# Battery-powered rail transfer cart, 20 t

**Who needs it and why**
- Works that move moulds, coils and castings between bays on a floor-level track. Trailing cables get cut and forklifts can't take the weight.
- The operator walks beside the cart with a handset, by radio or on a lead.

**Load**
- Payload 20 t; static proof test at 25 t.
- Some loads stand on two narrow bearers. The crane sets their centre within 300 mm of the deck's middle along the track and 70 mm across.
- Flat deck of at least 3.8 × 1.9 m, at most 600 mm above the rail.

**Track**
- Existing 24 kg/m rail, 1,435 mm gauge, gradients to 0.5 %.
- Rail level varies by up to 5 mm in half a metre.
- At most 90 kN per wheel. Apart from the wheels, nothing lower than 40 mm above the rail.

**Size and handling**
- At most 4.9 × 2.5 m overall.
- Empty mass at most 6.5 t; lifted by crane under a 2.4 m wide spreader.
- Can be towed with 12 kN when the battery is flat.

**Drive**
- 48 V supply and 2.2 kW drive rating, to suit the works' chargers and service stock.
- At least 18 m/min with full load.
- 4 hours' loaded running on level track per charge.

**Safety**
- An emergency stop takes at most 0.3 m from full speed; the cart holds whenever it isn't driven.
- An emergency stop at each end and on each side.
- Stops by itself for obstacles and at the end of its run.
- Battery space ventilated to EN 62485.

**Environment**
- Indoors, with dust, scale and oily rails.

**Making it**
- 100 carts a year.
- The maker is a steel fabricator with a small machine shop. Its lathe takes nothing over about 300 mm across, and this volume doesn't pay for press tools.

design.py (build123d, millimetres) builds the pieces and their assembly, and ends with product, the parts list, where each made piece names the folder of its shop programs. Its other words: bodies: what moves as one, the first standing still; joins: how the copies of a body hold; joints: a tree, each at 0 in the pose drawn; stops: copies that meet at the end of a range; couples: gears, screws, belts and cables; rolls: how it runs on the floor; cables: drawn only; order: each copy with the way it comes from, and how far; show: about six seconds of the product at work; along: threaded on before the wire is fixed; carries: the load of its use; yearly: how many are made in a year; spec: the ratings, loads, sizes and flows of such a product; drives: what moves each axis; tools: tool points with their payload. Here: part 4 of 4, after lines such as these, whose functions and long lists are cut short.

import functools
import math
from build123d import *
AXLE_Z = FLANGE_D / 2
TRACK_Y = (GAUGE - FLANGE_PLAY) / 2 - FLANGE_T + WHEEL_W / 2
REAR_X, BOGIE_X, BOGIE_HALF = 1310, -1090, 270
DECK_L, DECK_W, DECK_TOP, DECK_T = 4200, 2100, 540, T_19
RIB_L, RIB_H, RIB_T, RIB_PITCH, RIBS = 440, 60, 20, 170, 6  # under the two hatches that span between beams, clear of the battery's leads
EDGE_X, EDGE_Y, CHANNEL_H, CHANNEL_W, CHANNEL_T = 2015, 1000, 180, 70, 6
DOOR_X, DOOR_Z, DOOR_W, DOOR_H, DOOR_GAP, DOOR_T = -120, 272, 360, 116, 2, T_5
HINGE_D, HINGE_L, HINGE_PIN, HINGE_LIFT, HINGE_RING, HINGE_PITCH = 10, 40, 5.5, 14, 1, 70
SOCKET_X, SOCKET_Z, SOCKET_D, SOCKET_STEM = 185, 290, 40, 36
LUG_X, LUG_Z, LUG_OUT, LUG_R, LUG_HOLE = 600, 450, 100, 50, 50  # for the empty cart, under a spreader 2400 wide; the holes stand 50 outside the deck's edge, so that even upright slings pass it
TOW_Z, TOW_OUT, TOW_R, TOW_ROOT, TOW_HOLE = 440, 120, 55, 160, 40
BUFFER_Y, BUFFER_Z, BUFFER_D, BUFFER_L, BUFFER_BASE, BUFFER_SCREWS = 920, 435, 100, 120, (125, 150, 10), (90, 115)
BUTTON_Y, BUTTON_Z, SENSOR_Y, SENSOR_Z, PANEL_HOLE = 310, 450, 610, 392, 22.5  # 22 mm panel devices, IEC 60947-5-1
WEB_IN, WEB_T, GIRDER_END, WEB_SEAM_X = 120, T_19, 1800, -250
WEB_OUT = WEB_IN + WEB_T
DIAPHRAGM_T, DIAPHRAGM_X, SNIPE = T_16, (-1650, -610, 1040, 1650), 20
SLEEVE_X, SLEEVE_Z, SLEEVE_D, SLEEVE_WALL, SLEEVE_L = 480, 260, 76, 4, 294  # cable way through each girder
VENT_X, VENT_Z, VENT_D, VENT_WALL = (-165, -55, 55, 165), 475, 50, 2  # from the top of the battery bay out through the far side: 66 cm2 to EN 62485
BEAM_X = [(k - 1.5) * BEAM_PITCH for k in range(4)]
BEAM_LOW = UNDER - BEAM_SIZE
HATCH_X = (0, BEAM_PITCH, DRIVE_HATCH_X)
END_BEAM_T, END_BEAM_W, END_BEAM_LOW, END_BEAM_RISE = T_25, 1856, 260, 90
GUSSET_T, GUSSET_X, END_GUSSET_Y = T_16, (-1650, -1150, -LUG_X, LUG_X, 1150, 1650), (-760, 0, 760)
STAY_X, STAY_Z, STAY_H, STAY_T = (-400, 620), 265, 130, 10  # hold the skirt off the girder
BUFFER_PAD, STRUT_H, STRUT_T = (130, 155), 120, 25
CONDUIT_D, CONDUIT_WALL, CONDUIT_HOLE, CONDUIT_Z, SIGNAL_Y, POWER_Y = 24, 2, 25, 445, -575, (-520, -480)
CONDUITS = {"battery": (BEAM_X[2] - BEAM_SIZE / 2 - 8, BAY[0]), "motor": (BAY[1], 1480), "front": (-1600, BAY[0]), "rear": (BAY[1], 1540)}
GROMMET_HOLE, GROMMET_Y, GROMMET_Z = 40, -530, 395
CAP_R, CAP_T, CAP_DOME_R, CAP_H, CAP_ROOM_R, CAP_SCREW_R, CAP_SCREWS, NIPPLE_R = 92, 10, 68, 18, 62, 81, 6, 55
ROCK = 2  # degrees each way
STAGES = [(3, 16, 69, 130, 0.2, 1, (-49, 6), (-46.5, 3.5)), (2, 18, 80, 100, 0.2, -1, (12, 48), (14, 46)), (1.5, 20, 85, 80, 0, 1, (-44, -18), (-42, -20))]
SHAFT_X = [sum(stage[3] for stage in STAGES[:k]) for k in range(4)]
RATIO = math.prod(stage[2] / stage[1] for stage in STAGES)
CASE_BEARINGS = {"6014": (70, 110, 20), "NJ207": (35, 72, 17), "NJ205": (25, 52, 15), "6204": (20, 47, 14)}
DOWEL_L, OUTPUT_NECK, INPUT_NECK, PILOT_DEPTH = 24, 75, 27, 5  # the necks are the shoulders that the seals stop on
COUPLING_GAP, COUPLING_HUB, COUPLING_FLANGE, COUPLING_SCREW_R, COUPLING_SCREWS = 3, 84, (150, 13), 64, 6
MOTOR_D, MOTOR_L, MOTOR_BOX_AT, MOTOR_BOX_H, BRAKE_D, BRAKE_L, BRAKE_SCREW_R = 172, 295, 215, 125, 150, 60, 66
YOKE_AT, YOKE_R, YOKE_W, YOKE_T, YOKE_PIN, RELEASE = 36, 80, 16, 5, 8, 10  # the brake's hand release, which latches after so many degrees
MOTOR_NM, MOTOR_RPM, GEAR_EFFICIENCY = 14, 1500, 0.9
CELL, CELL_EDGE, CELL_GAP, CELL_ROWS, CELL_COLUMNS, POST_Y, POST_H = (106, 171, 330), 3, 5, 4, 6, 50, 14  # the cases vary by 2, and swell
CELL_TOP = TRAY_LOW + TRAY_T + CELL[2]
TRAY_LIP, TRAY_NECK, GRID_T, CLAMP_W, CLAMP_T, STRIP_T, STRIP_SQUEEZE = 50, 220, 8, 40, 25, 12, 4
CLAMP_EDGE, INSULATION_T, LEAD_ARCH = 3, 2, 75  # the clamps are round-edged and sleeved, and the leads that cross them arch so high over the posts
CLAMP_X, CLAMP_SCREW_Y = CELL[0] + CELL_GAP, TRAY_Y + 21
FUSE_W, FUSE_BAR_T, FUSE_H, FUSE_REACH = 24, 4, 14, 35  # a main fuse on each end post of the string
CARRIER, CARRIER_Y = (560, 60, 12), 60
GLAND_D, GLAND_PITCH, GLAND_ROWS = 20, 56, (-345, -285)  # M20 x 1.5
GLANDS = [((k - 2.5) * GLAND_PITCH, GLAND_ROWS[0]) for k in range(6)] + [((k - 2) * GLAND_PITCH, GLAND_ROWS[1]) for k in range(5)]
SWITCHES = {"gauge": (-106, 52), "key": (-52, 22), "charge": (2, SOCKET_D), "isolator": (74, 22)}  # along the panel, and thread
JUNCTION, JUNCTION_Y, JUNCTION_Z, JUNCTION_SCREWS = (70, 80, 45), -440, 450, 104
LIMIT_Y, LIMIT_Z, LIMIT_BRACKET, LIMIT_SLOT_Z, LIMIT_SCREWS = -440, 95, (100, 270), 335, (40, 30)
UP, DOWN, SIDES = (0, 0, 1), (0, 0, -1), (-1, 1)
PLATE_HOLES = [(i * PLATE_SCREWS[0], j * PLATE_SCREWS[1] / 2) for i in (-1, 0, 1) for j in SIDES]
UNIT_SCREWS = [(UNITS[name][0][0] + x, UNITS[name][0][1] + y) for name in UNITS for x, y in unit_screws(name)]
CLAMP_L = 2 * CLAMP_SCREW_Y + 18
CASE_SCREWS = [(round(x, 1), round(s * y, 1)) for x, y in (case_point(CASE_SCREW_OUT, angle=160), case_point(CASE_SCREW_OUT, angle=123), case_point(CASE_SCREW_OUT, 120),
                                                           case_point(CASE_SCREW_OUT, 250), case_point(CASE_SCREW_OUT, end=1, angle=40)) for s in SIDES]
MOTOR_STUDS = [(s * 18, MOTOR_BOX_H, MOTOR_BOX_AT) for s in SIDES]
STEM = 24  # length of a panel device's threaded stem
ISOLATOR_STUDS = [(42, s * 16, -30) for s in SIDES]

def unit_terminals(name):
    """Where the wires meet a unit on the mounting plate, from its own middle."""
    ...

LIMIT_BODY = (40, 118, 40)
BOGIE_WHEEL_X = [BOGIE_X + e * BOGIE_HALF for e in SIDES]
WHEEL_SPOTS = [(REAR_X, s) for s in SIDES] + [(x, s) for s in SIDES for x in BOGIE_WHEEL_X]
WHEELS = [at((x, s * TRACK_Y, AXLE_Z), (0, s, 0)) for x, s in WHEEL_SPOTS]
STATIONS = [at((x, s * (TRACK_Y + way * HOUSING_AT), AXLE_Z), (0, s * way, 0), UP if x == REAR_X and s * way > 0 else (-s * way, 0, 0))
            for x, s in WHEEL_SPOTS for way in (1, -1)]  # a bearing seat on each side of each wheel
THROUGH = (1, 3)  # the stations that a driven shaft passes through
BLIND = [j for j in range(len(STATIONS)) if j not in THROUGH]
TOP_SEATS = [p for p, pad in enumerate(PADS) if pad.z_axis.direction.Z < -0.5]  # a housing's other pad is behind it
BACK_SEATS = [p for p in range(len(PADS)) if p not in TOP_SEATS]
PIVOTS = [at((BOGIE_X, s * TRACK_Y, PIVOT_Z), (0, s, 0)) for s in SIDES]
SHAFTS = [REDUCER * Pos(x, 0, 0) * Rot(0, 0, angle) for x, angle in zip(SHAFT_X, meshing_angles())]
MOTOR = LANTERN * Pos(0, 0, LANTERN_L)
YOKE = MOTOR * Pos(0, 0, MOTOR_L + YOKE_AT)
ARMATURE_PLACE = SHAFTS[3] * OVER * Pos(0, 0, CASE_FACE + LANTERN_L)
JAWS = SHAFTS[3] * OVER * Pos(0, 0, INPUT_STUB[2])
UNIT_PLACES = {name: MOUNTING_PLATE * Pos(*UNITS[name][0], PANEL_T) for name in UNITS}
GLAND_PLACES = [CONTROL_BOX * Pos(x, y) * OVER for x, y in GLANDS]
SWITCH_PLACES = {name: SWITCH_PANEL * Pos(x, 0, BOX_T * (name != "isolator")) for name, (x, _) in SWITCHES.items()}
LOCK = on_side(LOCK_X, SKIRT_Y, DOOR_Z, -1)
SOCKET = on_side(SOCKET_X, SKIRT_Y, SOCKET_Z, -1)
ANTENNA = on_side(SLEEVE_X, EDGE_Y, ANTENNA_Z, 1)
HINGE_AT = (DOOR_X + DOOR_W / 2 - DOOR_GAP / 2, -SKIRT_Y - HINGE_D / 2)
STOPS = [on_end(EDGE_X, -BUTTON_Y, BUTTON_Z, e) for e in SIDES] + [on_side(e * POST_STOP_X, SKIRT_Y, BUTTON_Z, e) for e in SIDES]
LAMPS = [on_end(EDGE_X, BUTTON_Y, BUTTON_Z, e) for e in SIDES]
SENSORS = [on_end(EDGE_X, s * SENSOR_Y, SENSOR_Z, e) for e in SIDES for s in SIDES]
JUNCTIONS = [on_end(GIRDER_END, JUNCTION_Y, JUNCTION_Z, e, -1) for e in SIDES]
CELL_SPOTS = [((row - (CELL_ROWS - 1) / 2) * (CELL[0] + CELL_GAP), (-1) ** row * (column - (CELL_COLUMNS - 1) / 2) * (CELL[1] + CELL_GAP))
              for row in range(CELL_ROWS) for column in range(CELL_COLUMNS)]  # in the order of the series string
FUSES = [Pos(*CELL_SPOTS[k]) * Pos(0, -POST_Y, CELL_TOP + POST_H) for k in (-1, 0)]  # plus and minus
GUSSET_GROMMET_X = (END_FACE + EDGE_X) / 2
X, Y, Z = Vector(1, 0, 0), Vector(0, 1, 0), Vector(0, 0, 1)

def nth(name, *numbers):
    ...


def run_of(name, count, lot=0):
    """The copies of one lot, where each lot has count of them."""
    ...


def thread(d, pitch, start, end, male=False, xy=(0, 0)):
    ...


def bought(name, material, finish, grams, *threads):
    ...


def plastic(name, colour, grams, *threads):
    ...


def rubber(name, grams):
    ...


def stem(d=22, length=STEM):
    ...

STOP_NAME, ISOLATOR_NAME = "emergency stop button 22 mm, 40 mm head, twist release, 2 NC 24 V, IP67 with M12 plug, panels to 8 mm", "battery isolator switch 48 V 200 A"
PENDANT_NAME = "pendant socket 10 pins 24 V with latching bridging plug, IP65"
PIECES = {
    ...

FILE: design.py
    "Safety relay": plastic("programmable safety relay 24 V, 20 inputs, 4 safe outputs of 2 A for contactor, brake and lamps", "yellow", 400),
    "Converter": bought("DC converter 48 V to 24 V 5 A", "aluminium", "aluminium", 500),
    "Radio receiver": plastic("radio remote receiver 433 MHz 24 V with stop channel and aerial socket", "orange", 550),
    "Antenna": plastic("stub antenna 433 MHz, 22 mm stem, IP67, with 3 m of coax", "black", 90, stem()),
    "Gland": plastic("nylon cable gland M20 x 1.5 with sealing ring, for cables of 7 to 13 mm", "light grey", 13, stem(GLAND_D, 10)),
    "Gland nut": plastic("gland locknut M20 x 1.5", "light grey", 2, thread(GLAND_D, 1.5, -6, 0)),
    "Battery gauge": plastic("battery gauge 48 V with low-voltage cut-out, 52 mm", "black", 90, stem(SWITCHES["gauge"][1], 40)),
    "Gauge nut": plastic("panel nut M52 x 1.5", "black", 8, thread(SWITCHES["gauge"][1], 1.5, -6, 0)),
    "Key switch": plastic("panel key switch 22 mm, 3 positions for radio, off and pendant, 60 V DC 1 A", "black", 60, stem(22, 40)),
    "Pendant socket": plastic(PENDANT_NAME, "#2b2d30", 120, stem(SOCKET_D, SOCKET_STEM)),
    "Bridging plug": plastic(PENDANT_NAME, "#2b2d30", 90),
    "Isolator": plastic(ISOLATOR_NAME, "black", 300, thread(22, 1.5, 0, 14, True), thread(5, 0.8, 18, 30)),
    "Isolator knob": plastic("knob of the battery isolator", "red", 30),
    "Charging socket": plastic("charging socket 48 V 32 A with pilot contact", "#2b2d30", 120, stem(SOCKET_D, SOCKET_STEM)),
    "Socket nut": plastic("panel nut M40 x 1.5", "black", 7, thread(SOCKET_D, 1.5, -6, 0)),
    "Stop button": plastic(STOP_NAME, "red", 60, stem(22, 42)),
    "Warning lamp": plastic("flashing LED lamp with sounder 24 V 3 W, 22 mm stem", "#b01418", 90, stem()),
    "Obstacle sensor": plastic("ultrasonic obstacle sensor 24 V, 3 m, output closed while clear", "black", 160, stem()),
    "Panel nut": plastic("panel nut M22 x 1.5", "black", 3, thread(22, 1.5, -6, 0)),
    "Junction box": plastic("sensor distribution box 24 V, 8 ports, IP67", "grey", 250),
    "Limit switch": plastic("inductive limit switch 24 V, normally closed, 40 x 40 x 118", "black", 240),
    "Conduit bush": bought("push-on end bush for 24 mm conduit", "LDPE", "black plastic", 2),
    "Sleeve bush": bought("push-on end bush for 76 mm tube", "LDPE", "black plastic", 7),
    "Hole plug": rubber("closed rubber grommet for a 25 mm hole, 16 mm wall", 8),
    "Beam grommet": rubber("rubber grommet for a 40 mm hole, 25 mm wall", 22),
    "Gusset grommet": rubber("rubber grommet for a 40 mm hole, 16 mm wall", 17),
    "Channel bush": plastic("push-in cable bush for a 25 mm hole, 6 mm wall", "black", 3),
}

# ---- Bodies
SHAFT_NAMES, GEAR_NAMES = ["Output shaft-1", "Third shaft-1", "Second shaft-1", "Input shaft-1"], ["Output gear", "Second gear", "First gear"]
WHEEL_SHAFTS = run_of("Driven shaft", 2) + run_of("Idle shaft", 4)
HOUSINGS = run_of("Corner housing", 4) + nth("Rocker", 1, 2, 1, 2, 3, 4, 3, 4)
CAP_NAMES = [f"Through cap-{THROUGH.index(j) + 1}" if j in THROUGH else f"Blind cap-{BLIND.index(j) + 1}" for j in range(len(STATIONS))]
NIPPLES = [name.replace("Through cap", "Angled nipple").replace("Blind cap", "Grease nipple") for name in CAP_NAMES]
CASE_NAMES = ["Motor side case-1", "Bracket side case-1"]
SHAFT_JOINTS, BOGIES = ["rear axle", "third shaft", "second shaft", "motor shaft"], ["near bogie", "far bogie"]
WHEEL_JOINTS = ["rear axle", "rear axle", "near leading wheel", "near trailing wheel", "far leading wheel", "far trailing wheel"]


def turning_with_wheel(i):
    return [f"Wheel-{i + 1}", WHEEL_SHAFTS[i], f"Wheel key-{i + 1}", f"Wheel spacer-{i + 1}", *run_of("Wheel bearing inner", 2, i), *run_of("Locknut", 2, i)]


def turning_with_shaft(k):
    return [SHAFT_NAMES[k], *run_of(f"Bearing {list(CASE_BEARINGS)[k]} inner", 2), *([f"{GEAR_NAMES[k]}-1", f"{GEAR_NAMES[k]} key-1"] if k < 3 else [])]


def bogie_parts(b):
    return [*run_of("Rocker", 2, b), f"Pivot tube-{b + 1}", *run_of("Rocker key", 2, b), *run_of("Pivot bush", 2, b), *run_of("Fixing ring", 4, b + 1), *run_of("Wheel seal", 4, b + 1),
            *run_of("Wheel bearing outer", 4, b + 1), *run_of("Cap screw", 4 * CAP_SCREWS, b + 1), *CAP_NAMES[4 * b + 4:4 * b + 8], *NIPPLES[4 * b + 4:4 * b + 8]]


BODIES = {
    "frame": ["Rear deck-1"],
    "rear axle": [*turning_with_wheel(0), *turning_with_wheel(1), *turning_with_shaft(0), *run_of("Cross shaft", 2), *run_of("Plain coupling half", 4),
                  *run_of("Tapped coupling half", 4), *run_of("Coupling screw", 4 * COUPLING_SCREWS), *run_of("Coupling key", 8)],
    "third shaft": turning_with_shaft(1),
    "second shaft": turning_with_shaft(2),
    "motor shaft": [*turning_with_shaft(3), "Input jaw hub-1", "Jaw spider-1", "Motor jaw hub-1", *run_of("Hub screw", 2), "Armature-1", "Motor key-1", "Brake disc-1", *run_of("Small key", 2)],
    **{name: bogie_parts(b) for b, name in enumerate(BOGIES)},
    **{WHEEL_JOINTS[i]: turning_with_wheel(i) for i in range(2, 6)},
    "brake release": ["Brake lever-1", "Release handle-1"],
    "door": ["Door-1", *run_of("Hinge cup half", 2), "Lock barrel-1", "Lock nut-1"],
    "lock": ["Lock plug-1", "Lock cam-1", "Cam screw-1"],
}

# ---- Joins; the welds are MAG fillets, of 5 mm throat at the lifting lugs and the gussets behind them, and bevelled butts ground flush in deck, webs and skirts. Most free cut edges are ground to 0.5 x 45 degrees before welding.
# The deck is fillet-welded to the webs' outer faces, and lies on the top flanges; the butts' bevels are not drawn
# Pads and bosses are welded in with 4 mm of stock. The finished, straightened frame is set once, upside down, under a portable boring and milling head:
# the four bosses are bored on one line and faced to the gauge, and the pads, their tongues and the reducer's holes are cut square to that line, within 0.1 in 265.
# The reducer's joint and the bearing caps are bedded in liquid sealant; it holds 1.8 l of VG 220 oil, up to the sight glass
SIDE_NAMES, SKIRT_PARTS = ("Near", "Far"), ("front", "middle", "rear")
CONDUIT_NAMES = [*run_of("Battery conduit", 2), *run_of("Motor conduit", 2), "Front conduit-1", "Rear conduit-1"]
FRONT_WEBS, REAR_WEBS = run_of("Front web", 4), run_of("Rear web", 2) + run_of("Vented web", 2)
STRINGER_NAMES = [run_of("Long stringer", 3), ["Guard stringer-1", "Long stringer-4", "Guard stringer-2"]]
BEAM_NAMES = ["Cross beam-1", "Battery beam-1", "Battery beam-2", "Cross beam-2"]


def joined(how, these, those):
    return [[a, b, how] for a in these for b in those]


def web_at(x, *numbers):
    return [(FRONT_WEBS if x < WEB_SEAM_X else REAR_WEBS)[n - 1] for n in numbers]


def bulkheads(g):
    """The plates across girder g, each with its x."""
    return [*zip(run_of("Deep diaphragm", 2, g), BEAM_X[1:3]), *zip(run_of("Diaphragm", 4, g), DIAPHRAGM_X), *zip(run_of("Axle saddle", 2, g), (REAR_X, REAR_X)),
            *zip(run_of("Bogie saddle", 2, g), BOGIE_WHEEL_X), (f"Pivot diaphragm-{g + 1}", BOGIE_X)]


def side_welds(g):
    outer, inner, edge = 2 * g + 1, 2 * g + 2, f"{SIDE_NAMES[g]} channel-1"
    skirts, decks = [f"{SIDE_NAMES[g]} {part} skirt-1" for part in SKIRT_PARTS], [f"Front deck-{g + 1}", f"Rear deck-{g + 1}"]
    front, rear = web_at(BOGIE_X, outer, inner), web_at(REAR_X, outer, inner)
    pairs = [([f"Top flange-{g + 1}", f"Low flange-{g + 1}"], front + rear), ([f"Cable sleeve-{g + 1}"], rear), ([f"Hatch ledge-{g + 1}"], rear[1:]),
             *[([name], web_at(x, outer, inner)) for name, x in bulkheads(g)], (run_of("Axle saddle", 2, g), run_of("Seat pad", 2, g)),
             *[pair for n, a, b in zip((outer, inner), front, rear) for pair in (([a], [b, f"Pivot boss-{n}", "End beam-1"]), ([b], [f"Seat pad-{n}", f"Back pad-{n}", "End beam-2"]))],
             *[([name], web_at(x, inner)) for name, x in zip(BEAM_NAMES, BEAM_X)], *[([name], [*web_at(x, outer), edge]) for name, x in zip(run_of("Side gusset", 6, g), GUSSET_X)],
             *[([name], [*web_at(x, outer), skirts[1]]) for name, x in zip(run_of("Skirt stay", 2, g), STAY_X)],
             ([edge], [*run_of("End channel", 2), *run_of("Lifting lug", 2, g), *skirts, *decks]), ([f"Corner post-{g + 1}"], [edge, skirts[2 * g]]),
             (skirts[1:2], skirts[::2]), (skirts[:1], ["Apron-1", f"Tip bar-{g + 1}"]), (skirts[2:], ["Apron-2"]),
             (decks[:1], [decks[1], *front, *BEAM_NAMES[:2], *nth("Short stringer", g + 1, g + 2)]), (decks[1:], [*rear, *BEAM_NAMES[1:]]),
             *[([deck], [f"End channel-{e + 1}", f"End beam-{e + 1}", *run_of("Side gusset", 3, 2 * g + e), *run_of("End gusset", 3, e)[g:g + 2],
                         *STRINGER_NAMES[e][g:g + 2]]) for e, deck in enumerate(decks)]]
    return [join for these, those in pairs for join in joined("weld", these, those)]


def end_welds(e):
    beam, edge = f"End beam-{e + 1}", f"End channel-{e + 1}"
    pairs = [(run_of("End gusset", 3, e), [beam, edge]), (STRINGER_NAMES[e], [beam, BEAM_NAMES[3 * e]]), (run_of("Buffer strut", 2, e), [beam]),
             ([edge], [*run_of("Buffer pad", 2, e), f"Tow lug-{e + 1}", f"Apron-{e + 1}"]), ([f"Hatch-{e + 1}"], run_of("Hatch rib", RIBS, e)),
             *[([strut], [pad]) for strut, pad in zip(run_of("Buffer strut", 2, e), run_of("Buffer pad", 2, e))]]
    return [join for these, those in pairs for join in joined("weld", these, those)]


JOINS = [
    *side_welds(0), *side_welds(1), *end_welds(0), *end_welds(1),
    *[join for these, those in [(["Front deck-1"], ["Front deck-2"]), (["Rear deck-1"], ["Rear deck-2"]), (run_of("Short stringer", 3), BEAM_NAMES[:2]), (run_of("Box carrier", 2), BEAM_NAMES[2:]),
                                (["Reducer bracket-1"], ["Cross beam-2", "End beam-2"]), (run_of("Battery conduit", 2), BEAM_NAMES[2:3]), (["Front conduit-1"], BEAM_NAMES[:3]),
                                (run_of("Vent tube", len(VENT_X)), [*run_of("Vented web", 2), "Far channel-1"]),
                                ([*run_of("Motor conduit", 2), "Rear conduit-1"], BEAM_NAMES[3:]), (["Near middle skirt-1"], ["Switch box-1", "Lock keeper-1", *run_of("Hinge pin half", 2)]),
                                (["Door-1"], run_of("Hinge cup half", 2)), (["Battery tray-1"], run_of("Tray end", 2)), (["Control box-1"], run_of("Box end", 2))]
      for join in joined("weld", these, those)],
    *joined("rests", ["Hatch-1"], BEAM_NAMES[1:3]), *joined("rests", ["Hatch-2"], BEAM_NAMES[2:]), *joined("rests", ["Hatch-3"], STRINGER_NAMES[1] + run_of("Hatch ledge", 2)),
    *joined("rests", run_of("Cell", len(CELL_SPOTS)), ["Battery tray-1"]), ["Cell grid-1", "Battery tray-1", "glue"],
    *[[f"{name}-{n}", f"Clamp sleeve-{n}", "glue"] for name in ("Cell clamp", "Clamp strip") for n in (1, 2)], ["Lid gasket-1", "Box lid-1", "glue"],
    *[join for i, shaft in enumerate(WHEEL_SHAFTS) for join in joined("press", [shaft], [f"Wheel-{i + 1}", *run_of("Wheel bearing inner", 2, i)])],
    *[[housing, f"Wheel seal-{j + 1}", "press"] for j, housing in enumerate(HOUSINGS)],
    *[join for b in range(2) for join in joined("press", [f"Pivot tube-{b + 1}"], run_of("Rocker", 2, b) + run_of("Pivot bush", 2, b))],
    *[join for k, shaft in enumerate(SHAFT_NAMES) for join in joined("press", [shaft], turning_with_shaft(k)[1:4])],
    *[join for c, case in enumerate(CASE_NAMES) for join in joined("press", [case], run_of("Output seal", 2, c))],
    *joined("press", CASE_NAMES[:1], run_of("Input seal", 2)), *joined("press", CASE_NAMES[1:], run_of("Case dowel", 2) + run_of("Mount dowel", 2)),
    *[join for s in range(2) for join in [*joined("press", [f"Cross shaft-{s + 1}"], run_of("Plain coupling half", 2, s)), [f"Through cap-{s + 1}", f"Cap seal-{s + 1}", "press"],
                                          ["Output shaft-1", f"Tapped coupling half-{2 * s + 1}", "press"], [f"Driven shaft-{s + 1}", f"Tapped coupling half-{2 * s + 2}", "press"]]],
    *[join for n, tube in enumerate(CONDUIT_NAMES) for join in joined("press", [tube], run_of("Conduit bush", 2, n))],
    *[join for g in range(2) for join in joined("press", [f"Cable sleeve-{g + 1}"], run_of("Sleeve bush", 2, g))],
    *[[f"{side} channel-1", f"Channel bush-{g + 1}", "press"] for g, side in enumerate(SIDE_NAMES)],
]


# ---- Order of assembly. The frame is welded and the running gear fitted upside down; the directions are those of the upright cart
def put(copies, way=None, travel=0):
    return {"put": [copies] if isinstance(copies, str) else copies, **({"from": list(way), "travel": travel} if way else {})}


def led_in(copies, *moves):
    return {**put(copies), "path": [list(move) for move in moves]}


def one_by_one(copies, way, travel):
    return [put(copy, way, travel) for copy in copies]


def group(name, *steps):
    return {"group": name, "steps": list(steps)}


def girder_steps(g):
    out, outer, inner = Y * SIDES[g], 2 * g + 1, 2 * g + 2
    return group(f"{SIDE_NAMES[g].lower()} girder", put(f"Top flange-{g + 1}"), *one_by_one([FRONT_WEBS[inner - 1], REAR_WEBS[inner - 1]], -out, 100),
                 put([name for name, _ in bulkheads(g)], out, 300), *one_by_one([FRONT_WEBS[outer - 1], REAR_WEBS[outer - 1]], out, 100), put(f"Cable sleeve-{g + 1}", out, 320),
                 put(f"Pivot boss-{outer}", out, 60), put(f"Pivot boss-{inner}", -out, 60), put(run_of("Seat pad", 2, g), -Z, 300),
                 put(run_of("Back pad", 2, g), -Z, 220), put(f"Low flange-{g + 1}", -Z, 250), put(f"Hatch ledge-{g + 1}", -out, 100))


def frame_steps():
    steps = [girder_steps(0), girder_steps(1), put("@near girder"), put(BEAM_NAMES, Z, 250), put("@far girder", Y, 100), put(run_of("Battery conduit", 2), X, 250),
             put([*run_of("Motor conduit", 2), "Rear conduit-1"], X, 1000), put("Front conduit-1", -X, 2300), put(run_of("Short stringer", 3), Z, 200),
             put(run_of("Vent tube", len(VENT_X)), Y, 320)]
    for e, way in enumerate((-X, X)):
        steps += [put(f"End beam-{e + 1}", way, 100), put(STRINGER_NAMES[e], Z, 200), put(run_of("End gusset", 3, e) + run_of("Buffer strut", 2, e), way, 220),
                  put(run_of("Buffer pad", 2, e), way, 220)]
    return steps + [
        put(["Reducer bracket-1", *run_of("Box carrier", 2)], -Z, 450),
        *[step for g, out in enumerate((-Y, Y)) for step in (put(run_of("Side gusset", 6, g) + run_of("Skirt stay", 2, g), out, 200), put(f"{SIDE_NAMES[g]} channel-1", out, 200))],
        put("End channel-1", -X, 200), put("End channel-2", X, 200), *one_by_one(run_of("Front deck", 2) + run_of("Rear deck", 2), Z, 100),
        group("door skirt", put("Near middle skirt-1"), put(["Switch box-1", "Lock keeper-1"], Y, 100), put(run_of("Hinge pin half", 2), -Y, 50)),
        *one_by_one(["Near front skirt-1", "@door skirt", "Near rear skirt-1"], -Y, 200), *one_by_one([f"Far {part} skirt-1" for part in SKIRT_PARTS], Y, 200),
        put(run_of("Tip bar", 2), -Z, 250), put("Apron-1", -X, 200), put("Apron-2", X, 200), put(run_of("Lifting lug", 2), -Y, 150), put(run_of("Lifting lug", 2, 1), Y, 150),
        put("Tow lug-1", -X, 200), put("Tow lug-2", X, 200), put("Corner post-1", -Y, 100), put("Corner post-2", Y, 100)]


def wheel_steps(i):
    out = Y * WHEEL_SPOTS[i][1]
    return group(f"wheel {i + 1}", put(WHEEL_SHAFTS[i]), put(f"Wheel key-{i + 1}", X, 60), put(f"Wheel-{i + 1}", out, 200), put(f"Wheel spacer-{i + 1}", out, 100))


def station_way(j):
    return Y * (WHEEL_SPOTS[j // 2][1] * (1, -1)[j % 2])


def station_steps(j):
    """Seal, bearing, locknut and cap; the seal goes on lip first over a tapered fitting sleeve, and the outer bearing of each wheel is the located one."""
    rings = run_of("Fixing ring", 2, j // 2) if j % 2 == 0 else []
    lots = [[f"Wheel seal-{j + 1}"], rings[:1], [f"Wheel bearing inner-{j + 1}", f"Wheel bearing outer-{j + 1}"], [f"Locknut-{j + 1}"], rings[1:], [CAP_NAMES[j]],
            run_of("Cap screw", CAP_SCREWS, j), [f"Cap seal-{THROUGH.index(j) + 1}"] if j in THROUGH else [], [NIPPLES[j]]]
    return [put(lot, station_way(j), 170) for lot in lots if lot]


def bogie_steps(b):
    out, wheels = Y * SIDES[b], (2 * b + 2, 2 * b + 3)
    return [*[wheel_steps(i) for i in wheels], group(f"keyed tube {b + 1}", put(f"Pivot tube-{b + 1}"), put(run_of("Rocker key", 2, b), Z, 30)),
            group(BOGIES[b], put(f"Rocker-{2 * b + 2}"), put(f"@keyed tube {b + 1}", out, 100), *[put(f"@wheel {i + 1}", out, 100) for i in wheels], put(f"Rocker-{2 * b + 1}", out, 100),
                  put(f"Pivot bush-{2 * b + 1}", out, 80), put(f"Pivot bush-{2 * b + 2}", -out, 80), *[step for j in range(4 * b + 4, 4 * b + 8) for step in station_steps(j)]),
            put(f"@{BOGIES[b]}", -Z, 400), put(f"Pivot pin-{b + 1}", -out, 320), put(run_of("Pin screw", 2, b), -out, 40)]


def rear_wheel_steps(i):
    """The coupling half is pressed on while the shaft's outer end is still bare, and stands on the press's table."""
    out, name = Y * SIDES[i], f"{SIDE_NAMES[i].lower()} wheel unit"
    top_shims, back_shims = ([f"Seat shim-{p + 1}" for p in seats[2 * i:2 * i + 2]] for seats in (TOP_SEATS, BACK_SEATS))
    outer, inner = ([put(HOUSINGS[j], station_way(j), 170), *station_steps(j)] for j in (2 * i, 2 * i + 1))
    return [wheel_steps(i),
            group(name, put(f"@wheel {i + 1}"), *inner, put(f"Coupling key-{i + 1}", X, 30), put(f"Tapped coupling half-{2 * i + 2}", -out, 90), *outer),
            put(top_shims, -Z, 300), put(f"@{name}", -Z, 400), put(back_shims, -Z, 300),
            *[led_in(run_of("Housing screw", 2, p), *[-X * 200] * (p in BACK_SEATS), -Z * 400) for p in range(4 * i, 4 * i + 4)]]


def drive_steps():
    """Each coupling half is pressed on the output shaft with the shaft's other end backed, the second by a dolly through the first."""
    trains = []
    for k, name in enumerate(CASE_BEARINGS):
        way, key = (Y if k == 1 else -Y), SHAFTS[k].x_axis.direction
        gear_steps = [put(f"{GEAR_NAMES[k]} key-1", key, 40), put(f"{GEAR_NAMES[k]}-1", way, 200)] if k < 3 else []
        trains.append(group(f"train {k + 1}", put(SHAFT_NAMES[k]), *gear_steps, *[put([f"Bearing {name} inner-{n}", f"Bearing {name} outer-{n}"], Y * s, 130) for n, s in zip((1, 2), SIDES)]))
    return [*trains,
            group("gear train", put("@train 1"), *one_by_one(["@train 2", "@train 3", "@train 4"], X, 150)),
            group("braked motor", put(["Motor-1", "Armature-1"]), put(["Motor key-1", "Small key-2"], ARMATURE_PLACE.x_axis.direction, 20), put(["Brake-1", "Brake disc-1", "Brake lever-1"], -Y, 80),
                  put(run_of("Brake screw", 3), -Y, 80), put("Motor jaw hub-1", Y, 60), put("Hub screw-1", ARMATURE_PLACE.x_axis.direction, 20)),
            group("drive", put("@gear train"), put(CASE_NAMES[1], Y, 200), put(run_of("Case dowel", 2), -Y, 40), put(CASE_NAMES[0], -Y, 200), put(run_of("Case screw", len(CASE_SCREWS)), -Y, 40),
                  *one_by_one(run_of("Output seal", 2) + run_of("Input seal", 2), -Y, 110), *one_by_one(run_of("Output seal", 2, 1), Y, 110),
                  put(["Oil plug-1", "Sight glass-1", "Breather-1", *run_of("Mount dowel", 2)], Y, 30),
                  put(nth("Coupling key", 3, 4), X, 30), put("Tapped coupling half-1", -Y, 90), put("Tapped coupling half-3", Y, 90), put("Small key-1", SHAFTS[3].x_axis.direction, 20),
                  put("Lantern-1", -Y, 80), put(run_of("Lantern screw", 4), -Y, 150), put("Input jaw hub-1", -Y, 130), put("Hub screw-2", JAWS.x_axis.direction, 80),
                  put("Jaw spider-1", -Y, 130), put("@braked motor", -Y, 110), put(run_of("Motor screw", 4), -Y, 40)),
            led_in("@drive", -Y * (DOWEL_L / 2 + 2), -Z * 400), led_in(run_of("Mount screw", 4), Y * 45, X * 40, -Z * 300), put("Release handle-1", X, 400),
            *[step for s, out in enumerate((-Y, Y)) for step in (
                group(f"cross shaft {s + 1}", put(f"Cross shaft-{s + 1}"), put(run_of("Coupling key", 2, s + 2), X, 30), put(f"Plain coupling half-{2 * s + 1}", -out, 90),
                      put(f"Plain coupling half-{2 * s + 2}", out, 90)),
                put(f"@cross shaft {s + 1}", -Z, 300),
                *[led_in([run_of("Coupling screw", COUPLING_SCREWS, 2 * s + c)[k] for k in lot], way * 30, aside * 60, -Z * 300)
                  for c, way in enumerate((out, -out)) for lot, aside in (((0, 1, 5), X), ((2, 3, 4), -X))])],
            led_in(run_of("Coupling guard", 2), -Z * 40, -X * 30, -Z * 350), put(run_of("Guard screw", 8), -Z, 300)]


def end_steps(e):
    out, n = X * SIDES[e], e + 1
    return [led_in(f"Channel bush-{n}", Y * SIDES[e] * 20, out * 150), put(f"Stop button-{n + 2}", Y * SIDES[e], 60), led_in(f"Panel nut-{n + 11}", -Y * SIDES[e] * 36.5, out * 150),
            put(run_of("Buffer", 2, e), out, 150), put(run_of("Buffer screw", 8, e), out, 160), put([f"Stop button-{n}", f"Warning lamp-{n}", *run_of("Obstacle sensor", 2, e)], out, 100),
            led_in([f"Panel nut-{n + 9}", f"Panel nut-{n}", *run_of("Panel nut", 2, e + 1)], -out * 70, -Z * 400), put(f"Beam grommet-{n}", out, 40), put(run_of("Gusset grommet", 2, e), Y, 40),
            put([f"Junction box-{n}", f"Limit bracket-{n}"], -out, 60), led_in(run_of("Junction screw", 2, e) + run_of("Bracket screw", 2, e), -out * 70, -Z * 500),
            put(f"Limit switch-{n}", -out, 60), put(run_of("Limit screw", 2, e), -out, 60)]


UNIT_NAMES = ["Key relay-1", "Contactor-1", "Motor controller-1", "Terminal rail-1", "Safety relay-1", "Converter-1", "Radio receiver-1"]

ORDER = [
    *frame_steps(), *[led_in(run_of("Conduit bush", 12)[k::2], X * s * 50, Y * 20, -Z * 600) for k, s in enumerate(SIDES)],
    *[led_in(run_of("Sleeve bush", 4)[k::2], Y * s * 50, -Z * 600) for k, s in enumerate(SIDES)], led_in(run_of("Hole plug", 2), X * 30, -Z * 600),
    *end_steps(0), *end_steps(1), *bogie_steps(0), *bogie_steps(1), *rear_wheel_steps(0), *rear_wheel_steps(1), *drive_steps(),
    put("Name plate-1", -Y, 120), put(run_of("Plate screw", len(PLATE_HOLES)), -Y, 30), put(["Pendant socket-1", "Bridging plug-1"], -Y, 60), put("Socket nut-1", Y, 50),
    put("Antenna-1", Y, 80), led_in("Panel nut-8", -Y * 90, -Z * 400),
    put(["Battery gauge-1", "Key switch-1", "Charging socket-1"], -Y, 130), put(["Gauge nut-1", "Panel nut-7", "Socket nut-2"], Y, 45),
    led_in("Isolator-1", Y * 34, -Z * 88, -Y * 20, -Z * 150), *one_by_one(["Panel nut-9", "Isolator knob-1", "Knob screw-1"], -Y, 90),
    group("door", put("Door-1"), put(run_of("Hinge cup half", 2), -Y, 30)),
    put(run_of("Hinge ring", 2), Z, 22), {**led_in("@door", Z * (HINGE_LIFT + 1), -Y * 60), "turn": {"at": [*HINGE_AT, DOOR_Z], "axis": list(Z), "angle": 100}},
    put(["Lock barrel-1", "Lock plug-1"], -Y, 40), *one_by_one(["Lock nut-1", "Lock cam-1", "Cam screw-1"], Y, 30),
    group("switchgear", put("Mounting plate-1"), put(UNIT_NAMES, Z, 50), put(run_of("Unit screw", len(UNIT_SCREWS)), Z, 100), put(run_of("Pillar", 4), Z, 100)),
    group("control box", put("Control box-1"), put("Box end-1", -Y, 30), put("Box end-2", Y, 30),
          put(run_of("Gland", len(GLANDS)), -Z, 40), put(run_of("Gland nut", len(GLANDS)), Z, 150), put(run_of("Plate spacer", 4), Z, 150),
          put("@switchgear", Z, 150)),
    put("@control box", Z, 300), put(run_of("Box screw", 4), Z, 250), group("lid", put("Box lid-1"), put("Lid gasket-1", -Z, 40)), put("@lid", Z, 150),
    put(run_of("Lid washer", 4), Z, 120), put(run_of("Lid screw", 4), Z, 120),
    group("tray", put("Battery tray-1"), put("Tray end-1", -Y, 50), put("Tray end-2", Y, 50), put("Cell grid-1", Z, 400)), put("@tray", -Z, 400), put(run_of("Tray screw", 6), -Z, 60),
    led_in(f"Cell-{len(CELL_SPOTS)}", Z * (GRID_T + 2), -X * 20, Z * 500), put(run_of("Cell", len(CELL_SPOTS) - 1), Z, 500),  # the last cell stands under the conduits' ends
    *[step for n in (1, 2) for step in (group(f"clamp {n}", put(f"Cell clamp-{n}"), put(f"Clamp sleeve-{n}", Y, CLAMP_L), put(f"Clamp strip-{n}", -Z, 20)), put(f"@clamp {n}", Z, 200))],
    put(run_of("Clamp screw", 4), Z, 150), put(run_of("Fuse", 2), Z, 150), put(run_of("Post screw", 2), Z, 150),
    *[step for h in range(2) for step in (group(f"hatch {h + 1}", put(f"Hatch-{h + 1}"), put(run_of("Hatch rib", RIBS, h), -Z, 50)), put(f"@hatch {h + 1}", Z, 120))], put("Hatch-3", Z, 120),
]


# ---- Cables. Crimped lugs and their screws, the rubber boots on all posts and studs, M12 plugs and the ties that hold the runs every 150 mm are not drawn
def cable(d, finish, *corners):
    """Straight runs through the corners, bent at each to a radius of 3.3 diameters."""
    points = [Vector(corner) for corner in corners]
    ways = [(b - a).normalized() for a, b in zip(points, points[1:])]
    marks = [(points[0], ways[0])]
    for corner, a, b in zip(points[1:], ways, ways[1:]):
        radius, half = 3.3 * d, math.radians(a.get_angle(b)) / 2
        back, middle = radius * math.tan(half), corner + (b - a).normalized() * radius * (1 / math.cos(half) - 1)
        marks += [(corner - a * back, a), *[(middle, (a + b).normalized())] * (half > 0.45), (corner + b * back, b)]
    return {"d": d, "finish": finish, "through": [["frame", [round(v, 2) for v in p], [round(v, 4) for v in way]] for p, way in [*marks, (points[-1], ways[-1])]]}


def spot(place, *point):
    return (place * Pos(*point)).position


def terminal(unit, k):
    return spot(UNIT_PLACES[unit], *unit_terminals(unit)[k])


CHARGE_D, POWER_D, TRUNK_D, BRAKE_CORD_D, CORD_D, LEAD_D = 12, 10, 8, 7, 6, 5  # 2 x 4 + 0.75; 25; 12 x 0.5; 4 x 0.75; 6; 2 x 0.75 or 4 x 0.34 mm2
COAX_D = 7
PLUS, MINUS, SIGNAL, SENSE = "red rubber", "black rubber", "grey plastic", "yellow plastic"
ARCH_TOP = CELL_TOP + POST_H + LEAD_ARCH
LOOP_Z, DUCT_Z = 250, 436  # the cables' loops under the control box, and their runs under its lid


def post(cell, way):
    """The top of a cell's plus post (way 1) or minus post (way -1), where a lug lies."""
    x, y = CELL_SPOTS[cell]
    return Vector(x, y + way * (-1) ** (cell // CELL_COLUMNS) * POST_Y, CELL_TOP + POST_H + POWER_D / 2)


def link(cell):
    """From a cell to the next; where it crosses a clamp it rises from angled lugs and arches over it."""
    a, b = post(cell, 1), post(cell + 1, -1)
    if abs(a.X + b.X) != 2 * CLAMP_X:
        return cable(POWER_D, MINUS, a, b)
    return cable(POWER_D, MINUS, a - Z * POWER_D / 2, (a.X, a.Y, ARCH_TOP), (b.X, b.Y, ARCH_TOP), b - Z * POWER_D / 2)


def into_box(gland, end, lug=False):
    """From the loop under the control box up through a gland, to lie on a stud or go down into a terminal."""
    x, y, _ = GLAND_PLACES[gland].position
    inside = [(x, y, end.Z + POWER_D / 2), end + Z * POWER_D / 2] if lug else [(x, y, DUCT_Z), (end.X, end.Y, DUCT_Z), end]
    return [(x, y, LOOP_Z), *inside]


def drop(gland, y, z=CONDUIT_Z):
    """From a conduit's line down to the loop."""
    return [(GLAND_PLACES[gland].position.X, y, height) for height in (z, LOOP_Z)]


def in_sleeve(y, across, up):
    """A point on the line through one quarter of the near girder's sleeve."""
    return SLEEVE_X + 10 * across, y, SLEEVE_Z + 10 * up


def through_sleeve(gland, outside, across, up):
    """From the lane outside the near girder through its sleeve, and on to a gland's line."""
    x, y, z = in_sleeve(-545 - 10 * across, across, up)
    return [(x, outside, z), (x, y, z), (GLAND_PLACES[gland].position.X, y, z)]


def jumper(d, finish, start, end):
    """A wire that lies level on two terminals of the mounting plate."""
    lead = Y * math.copysign(20, end.Y - start.Y)
    return cable(d, finish, start, start + lead, end + Z * d / 2 - lead, end + Z * d / 2)


def end_cables(e):
    """From the distribution box at one end to its four devices, the corner's stop button and the limit switch."""
    port_x, lane_x = e * (GIRDER_END - 35), e * GUSSET_GROMMET_X
    stop, corner, lamp = spot(STOPS[e > 0], 0, 0, -42), spot(STOPS[2 + (e > 0)], 0, 0, -42), spot(LAMPS[e > 0], 0, 0, -STEM)
    near, far = (spot(place, 0, 0, -STEM) for place in SENSORS[2 * (e > 0):][:2])
    runs = [(lane_x + e * aside, [*[(lane_x + e * aside, y, GROMMET_Z) for y in via], (lane_x + e * aside, end.Y, end.Z), end])
            for aside, via, end in ((-50, [], stop), (-8, [60], lamp), (8, [], far), (20, [], near))]
    dip, rise = BUFFER_Z - STRUT_H / 2 - 12, END_BEAM_W / 2 + 20  # the corner's lead passes under the buffer's strut, and rises behind it
    under_strut = [(lane_x, e * y, z) for y, z in ((rise - 130, GROMMET_Z), (rise - 80, dip), (rise, dip), (rise, BUTTON_Z))]
    runs.insert(2 if e > 0 else len(runs), (lane_x, [*under_strut, (corner.X, e * rise, BUTTON_Z), corner]))
    leads = []
    for k, (x, onward) in enumerate(runs):
        y, z = GROMMET_Y + 12 - 6 * k, JUNCTION_Z - 15 + 11 * k
        leads.append(cable(LEAD_D, SENSE, (port_x, JUNCTION_Y - JUNCTION[0] / 2, z), (port_x, y, z), (port_x, y, GROMMET_Z), (x, y, GROMMET_Z), *onward))
    return leads + [cable(LEAD_D, SENSE, (port_x, LIMIT_Y, LIMIT_Z + LIMIT_BODY[1]), (port_x, LIMIT_Y, JUNCTION_Z - JUNCTION[1] / 2))]


def trunk(e, gland, z, end):
    box = spot(JUNCTIONS[e > 0], 0, 20, JUNCTION[2])
    return cable(TRUNK_D, SIGNAL, box, box - X * 55 * e, (box.X - 95 * e, SIGNAL_Y, z), *drop(gland, SIGNAL_Y, z), *into_box(gland, end))


def all_cables():
    plus, minus = (spot(fuse, 0, FUSE_REACH, FUSE_BAR_T + FUSE_H + lift) for fuse, lift in zip(FUSES, (POWER_D / 2, 0)))
    rail = [terminal("terminals", k) for k in range(26)]
    low_stud, high_stud = (spot(SWITCH_PLACES["isolator"], *stud) for stud in ISOLATOR_STUDS)
    charge, pendant = (spot(place, 0, 0, -SOCKET_STEM) for place in (SWITCH_PLACES["charge"], SOCKET))
    key, gauge = (spot(SWITCH_PLACES[name], 0, 0, -40) for name in ("key", "gauge"))
    studs, coil, relay = [spot(MOTOR, *stud) for stud in MOTOR_STUDS], spot(MOTOR, -40, 62, MOTOR_L + 45), terminal("relays", 1) + Z * BRAKE_CORD_D / 2
    thermal, port = spot(MOTOR, 37, 100, MOTOR_BOX_AT - 11), spot(JUNCTIONS[1], -18, -JUNCTION[1] / 2, 35)
    aerial, coax_in, coax_end = spot(ANTENNA, 0, 0, -STEM), GLAND_PLACES[6].position, terminal("receiver", 2)
    lane, brake_z, beside = -TRACK_Y - WEB_OUT - 26, CONDUIT_Z - 5, Vector(0, 6, -4)
    feed, crown, tied_z = terminal("contactor", 0) + beside, SLEEVE_Z + 23, BEAM_LOW - CARRIER[2] - COAX_D / 2 - 1
    return [
        *[link(k) for k in range(len(CELL_SPOTS) - 1)],
        cable(POWER_D, PLUS, plus, (plus.X + 35, POWER_Y[1], CONDUIT_Z), (SLEEVE_X - 10, POWER_Y[1], CONDUIT_Z), in_sleeve(POWER_Y[1], -1, -1), in_sleeve(lane - 20, -1, -1),
              (170, lane - 20, SLEEVE_Z - 10), high_stud + X * 50, high_stud),
        cable(POWER_D, PLUS, low_stud, *through_sleeve(7, low_stud.Y, 1, -1), *into_box(7, terminal("contactor", 0), lug=True)),
        cable(POWER_D, PLUS, terminal("contactor", 1) + Z * POWER_D / 2, terminal("contactor", 1) + (20, 0, POWER_D / 2), terminal("controller", 0) + (-15, 0, POWER_D / 2),
              terminal("controller", 0) + Z * POWER_D / 2),
        cable(POWER_D, MINUS, minus, (minus.X, minus.Y, ARCH_TOP), (0, POWER_Y[0], ARCH_TOP), (CLAMP_X + 20, POWER_Y[0], ARCH_TOP),
              (CONDUITS["battery"][0] - 25, POWER_Y[0], CONDUIT_Z), *drop(9, POWER_Y[0]), *into_box(9, terminal("controller", 1), lug=True)),
        *[cable(POWER_D, "orange rubber", stud, (stud.X, stud.Y, CONDUIT_Z), (stud.X - 90, y, CONDUIT_Z), *drop(gland, y), *into_box(gland, terminal("controller", k), lug=True))
          for stud, y, gland, k in zip(studs, POWER_Y[::-1], (4, 10), (2, 3))],
        cable(BRAKE_CORD_D, SIGNAL, coil, coil + Z * 60, (coil.X, SIGNAL_Y, brake_z), *drop(5, SIGNAL_Y, brake_z), *into_box(5, Vector(GLAND_PLACES[5].position.X, 95, 0))[:-1], (relay.X, 95, relay.Z), relay),
        cable(LEAD_D, SENSE, thermal, (port.X, port.Y, thermal.Z), port),
        cable(CHARGE_D, MINUS, charge, (charge.X, lane + 7, DOOR_Z), (200, lane + 7, DOOR_Z), (300, lane - 20, SLEEVE_Z + 10), *through_sleeve(1, lane - 20, -1, 1), *into_box(1, rail[3])),
        cable(TRUNK_D, SIGNAL, pendant, pendant + Y * 40, *through_sleeve(2, pendant.Y + 40, 1, 1), *into_box(2, rail[6])),
        cable(TRUNK_D, SIGNAL, key + X * 5, (key.X + 5, lane, DOOR_Z), (key.X + 5, lane, 335), (300, lane, 335), (SLEEVE_X, lane - 15, crown), (SLEEVE_X, -500, crown),
              (GLAND_PLACES[0].position.X, -410, LOOP_Z), *into_box(0, rail[0])),
        cable(LEAD_D, SIGNAL, key - X * 5, (key.X - 5, lane, DOOR_Z), (gauge.X - 20, lane, DOOR_Z), gauge - X * 20),
        cable(COAX_D, MINUS, aerial, aerial - Y * 60, (SLEEVE_X, aerial.Y - 60, SLEEVE_Z), (SLEEVE_X, 540, SLEEVE_Z), (SLEEVE_X + 20, 400, tied_z), (coax_in.X, -170, tied_z),
              (coax_in.X, coax_in.Y + 50, LOOP_Z), (coax_in.X, coax_in.Y, LOOP_Z), (coax_in.X, coax_in.Y, DUCT_Z), (coax_in.X, coax_end.Y, DUCT_Z), (coax_end.X, coax_end.Y, DUCT_Z), coax_end),
        trunk(-1, 8, CONDUIT_Z, rail[8]), trunk(1, 3, CONDUIT_Z + 4, rail[9]), *end_cables(-1), *end_cables(1),
        cable(CORD_D, PLUS, feed, feed + Y * 75, rail[4] + (0, -20, CORD_D / 2), rail[4] + Z * CORD_D / 2), jumper(CORD_D, MINUS, terminal("controller", 1) + beside, rail[11]),
        cable(LEAD_D, PLUS, *[terminal(unit, k) + (x, 0, LEAD_D / 2) for unit, k, x in (("converter", 2, 0), ("converter", 2, 15), ("receiver", 1, -30), ("receiver", 1, 0))]),
        jumper(LEAD_D, PLUS, terminal("relays", 2) + Z * LEAD_D / 2, terminal("contactor", 3)),
        *[jumper(LEAD_D, SIGNAL, terminal(unit, k) + Z * LEAD_D / 2, rail[n])
          for unit, k, n in (("key relay", 0, 1), ("key relay", 1, 2), ("contactor", 2, 5), ("controller", 4, 12), ("relays", 0, 14), ("converter", 0, 19), ("converter", 1, 21), ("receiver", 0, 25))]]


RATED_KG, DOOR_SWING = 20000, 166.2
RATED_NM = round(MOTOR_NM * RATIO * GEAR_EFFICIENCY, -1)


def hinge(name, on, origin, axis=Y, **more):
    return {"name": name, "type": "hinge", "on": on, "moves": name, "at": list(origin), "axis": list(axis), **more}


product = {
    "name": "Battery rail transfer cart, 20 t",
    "yearly": 100,
    "pieces": PIECES,
    "bodies": BODIES,
    "joins": JOINS,
    "joints": [*[hinge(name, "frame", (REAR_X + x, 0, AXLE_Z)) for name, x in zip(SHAFT_JOINTS, SHAFT_X)],
               *[hinge(name, "frame", pivot.position, range=[-ROCK, ROCK], holds_by="load") for name, pivot in zip(BOGIES, PIVOTS)],
               *[hinge(WHEEL_JOINTS[i], BOGIES[i // 2 - 1], WHEELS[i].position) for i in range(2, 6)],
               hinge("brake release", "frame", YOKE.position, -Z, range=[0, RELEASE], holds_by=["Brake-1", "Brake lever-1"]),
               hinge("door", "frame", (*HINGE_AT, DOOR_Z), Z, range=[0, DOOR_SWING], after={"lock": 90}, holds_by="hand", lifts_off=True),
               hinge("lock", "door", LOCK.position, range=[0, 90], holds_by=["Lock barrel-1", "Lock plug-1"])],
    "stops": [*[{"joint": name, "at": way * ROCK, "between": [f"Rocker-{2 * b + 1}", f"Bogie saddle-{2 * b + k}"]} for b, name in enumerate(BOGIES) for k, way in ((1, 1), (2, -1))],
              {"joint": "door", "at": 0, "between": ["Door-1", "Switch box-1"]}, {"joint": "door", "at": DOOR_SWING, "between": ["Door-1", "Bridging plug-1"]}],
    "couples": [{"follows": SHAFT_JOINTS[k + 1], "drive": SHAFT_JOINTS[k], "ratio": -large / small, "between": [SHAFT_NAMES[k + 1], f"{GEAR_NAMES[k]}-1"]}
                for k, (_, small, large, *_) in enumerate(STAGES)],
    "rolls": {"along": list(X), "wheels": [["rear axle", "Wheel-1", "Wheel-2"], *[[WHEEL_JOINTS[i], f"Wheel-{i + 1}"] for i in range(2, 6)]], "driven_by": "rear axle"},
    # The peak is the controller's limit of 108 A; the brake's 27 N m, 1.9 x the motor's rating, load the gears as much.
    "drives": [{"joint": "rear axle", "by": ["Motor-1", "Armature-1"], "rated": RATED_NM, "peak": 2 * RATED_NM, "speed": round(MOTOR_RPM * 6 / RATIO), "brake": True}],
    "tools": [{"on": "Hatch-1", "at": [0, 0, DECK_TOP], "payload_kg": RATED_KG}],
    "carries": [{"on": [*run_of("Front deck", 2), *run_of("Rear deck", 2), *run_of("Hatch", len(HATCH_X))], "newtons": round(RATED_KG * 9.81)}],
    # Supply rails
    #   All are isolated from the frame, and the mains charger stands beside the track.
    #   48 V traction: 24 cells of 200 Ah, 54 A rated and 108 A peak, in 25 mm2 cable: fuse 125 A on the plus post, isolator, contactor, controller B+; controller B-, fuse 125 A on the minus post.
    #   48 V charging: 25 A in 2 x 4 mm2 and a pilot core, from the socket over a 32 A fuse on the terminal rail to the isolator's load side and B-; the pilot blocks travel.
    #   48 V control: 5 A from the isolator's load side, over its fuse and the key relay's contact to the battery gauge, the controller's logic and the converter.
    #   24 V control: 5 A from the converter to safety relay, contactor coil (0.5 A), brake (1.7 A), radio receiver, pendant, lamps, sensors and limit switches (1 A together).
    # Devices
    #   Motor: controller M1 and M2, two 25 mm2 cables in the motor conduits. The cart is hand-controlled and has no encoder and no fan.
    #     Its thermal switch goes by the rear trunk to the controller's enable input, and the controller cuts off after 10 s at 108 A.
    #   Safety relay: its outputs alone feed the contactor's coil, by a lead of their own, and the brake's. It gives both only while a travel button is held and for the 3 s
    #     of the stopping ramp, and not again until the contactor's mirror contact has shown it open. Any stop below drops both at once, whatever the controller does.
    #   Brake: 4 x 0.75 mm2 in the rear conduit. The controller's brake output is one more condition of the safety relay's, so the brake is off only while the cart
    #     is driven. Its release contact blocks travel while the handle is latched.
    #   Stop buttons: one at each end and one on each side, at opposite corners, in series on two channels of the safety relay; one trunk 12 x 0.5 mm2 to each end.
    #   Obstacle sensors and limit switches: those of an end are in series, by its trunk, on an input of the safety relay, and so open the contactor and set the brake.
    #     The relay passes over an end's input only while the button for travel away from that end is held. Lamps: the safety relay's lamp output, by the same trunks.
    #   Pendant's stop: its two loops are always in series with the stop buttons. Only the bridging plug closes them without the pendant; an empty socket stops the cart.
    #   Radio's stop: on its own input, and live in every mode while the handset is switched on, which its lit button shows; at radio a lost link stops the cart too.
    #   Key switch: at radio or pendant it feeds the key relay's coil (48 V, 40 mA) and passes that control's travel commands. It bridges no stop contact.
    #   The gauge's cut-out inhibits the controller at 43 V. Key switch and gauge share a cable 12 x 0.5 mm2 through the near sleeve, and the pendant socket has its own.
    #   Radio receiver and pendant: the direction inputs of safety relay and controller, and the controller's speed input, over the terminal rail.
    #   Antenna: 50 ohm coax through the far sleeve and a gland.
    "cables": all_cables(),
    "order": ORDER,
    "show": [{"move": {"lock": 90}, "seconds": 0.3}, {"move": {"door": 110}, "seconds": 0.5}, {"light": True, "seconds": 0.3}, {"move": {"door": 0}, "seconds": 0.5}, {"move": {"lock": 0}, "seconds": 0.3},
             {"move": {"rear axle": 240}, "seconds": 2.2}, {"move": {"rear axle": 0}, "seconds": 2.2}],
    "spec": {"size": [2 * (EDGE_X + TOW_OUT + TOW_R), 2 * (EDGE_Y + LUG_OUT + LUG_R), DECK_TOP], "grams": 5_900_000, "volts": 48, "watts": 2200, "run_hours": 4,
             "loads": [{"on": "Wheel-1", "newtons": 77700, "way": [0, 0.1, 1]}, {"on": "Wheel-3", "newtons": 45000, "way": [0, 0.1, 1]}, {"on": "Lifting lug-1", "newtons": 29000, "way": list(Z)},
                       {"on": "Tow lug-2", "newtons": 12000, "way": list(X)}, {"joint": "rear axle", "newton_metres": 2 * RATED_NM}]},
}
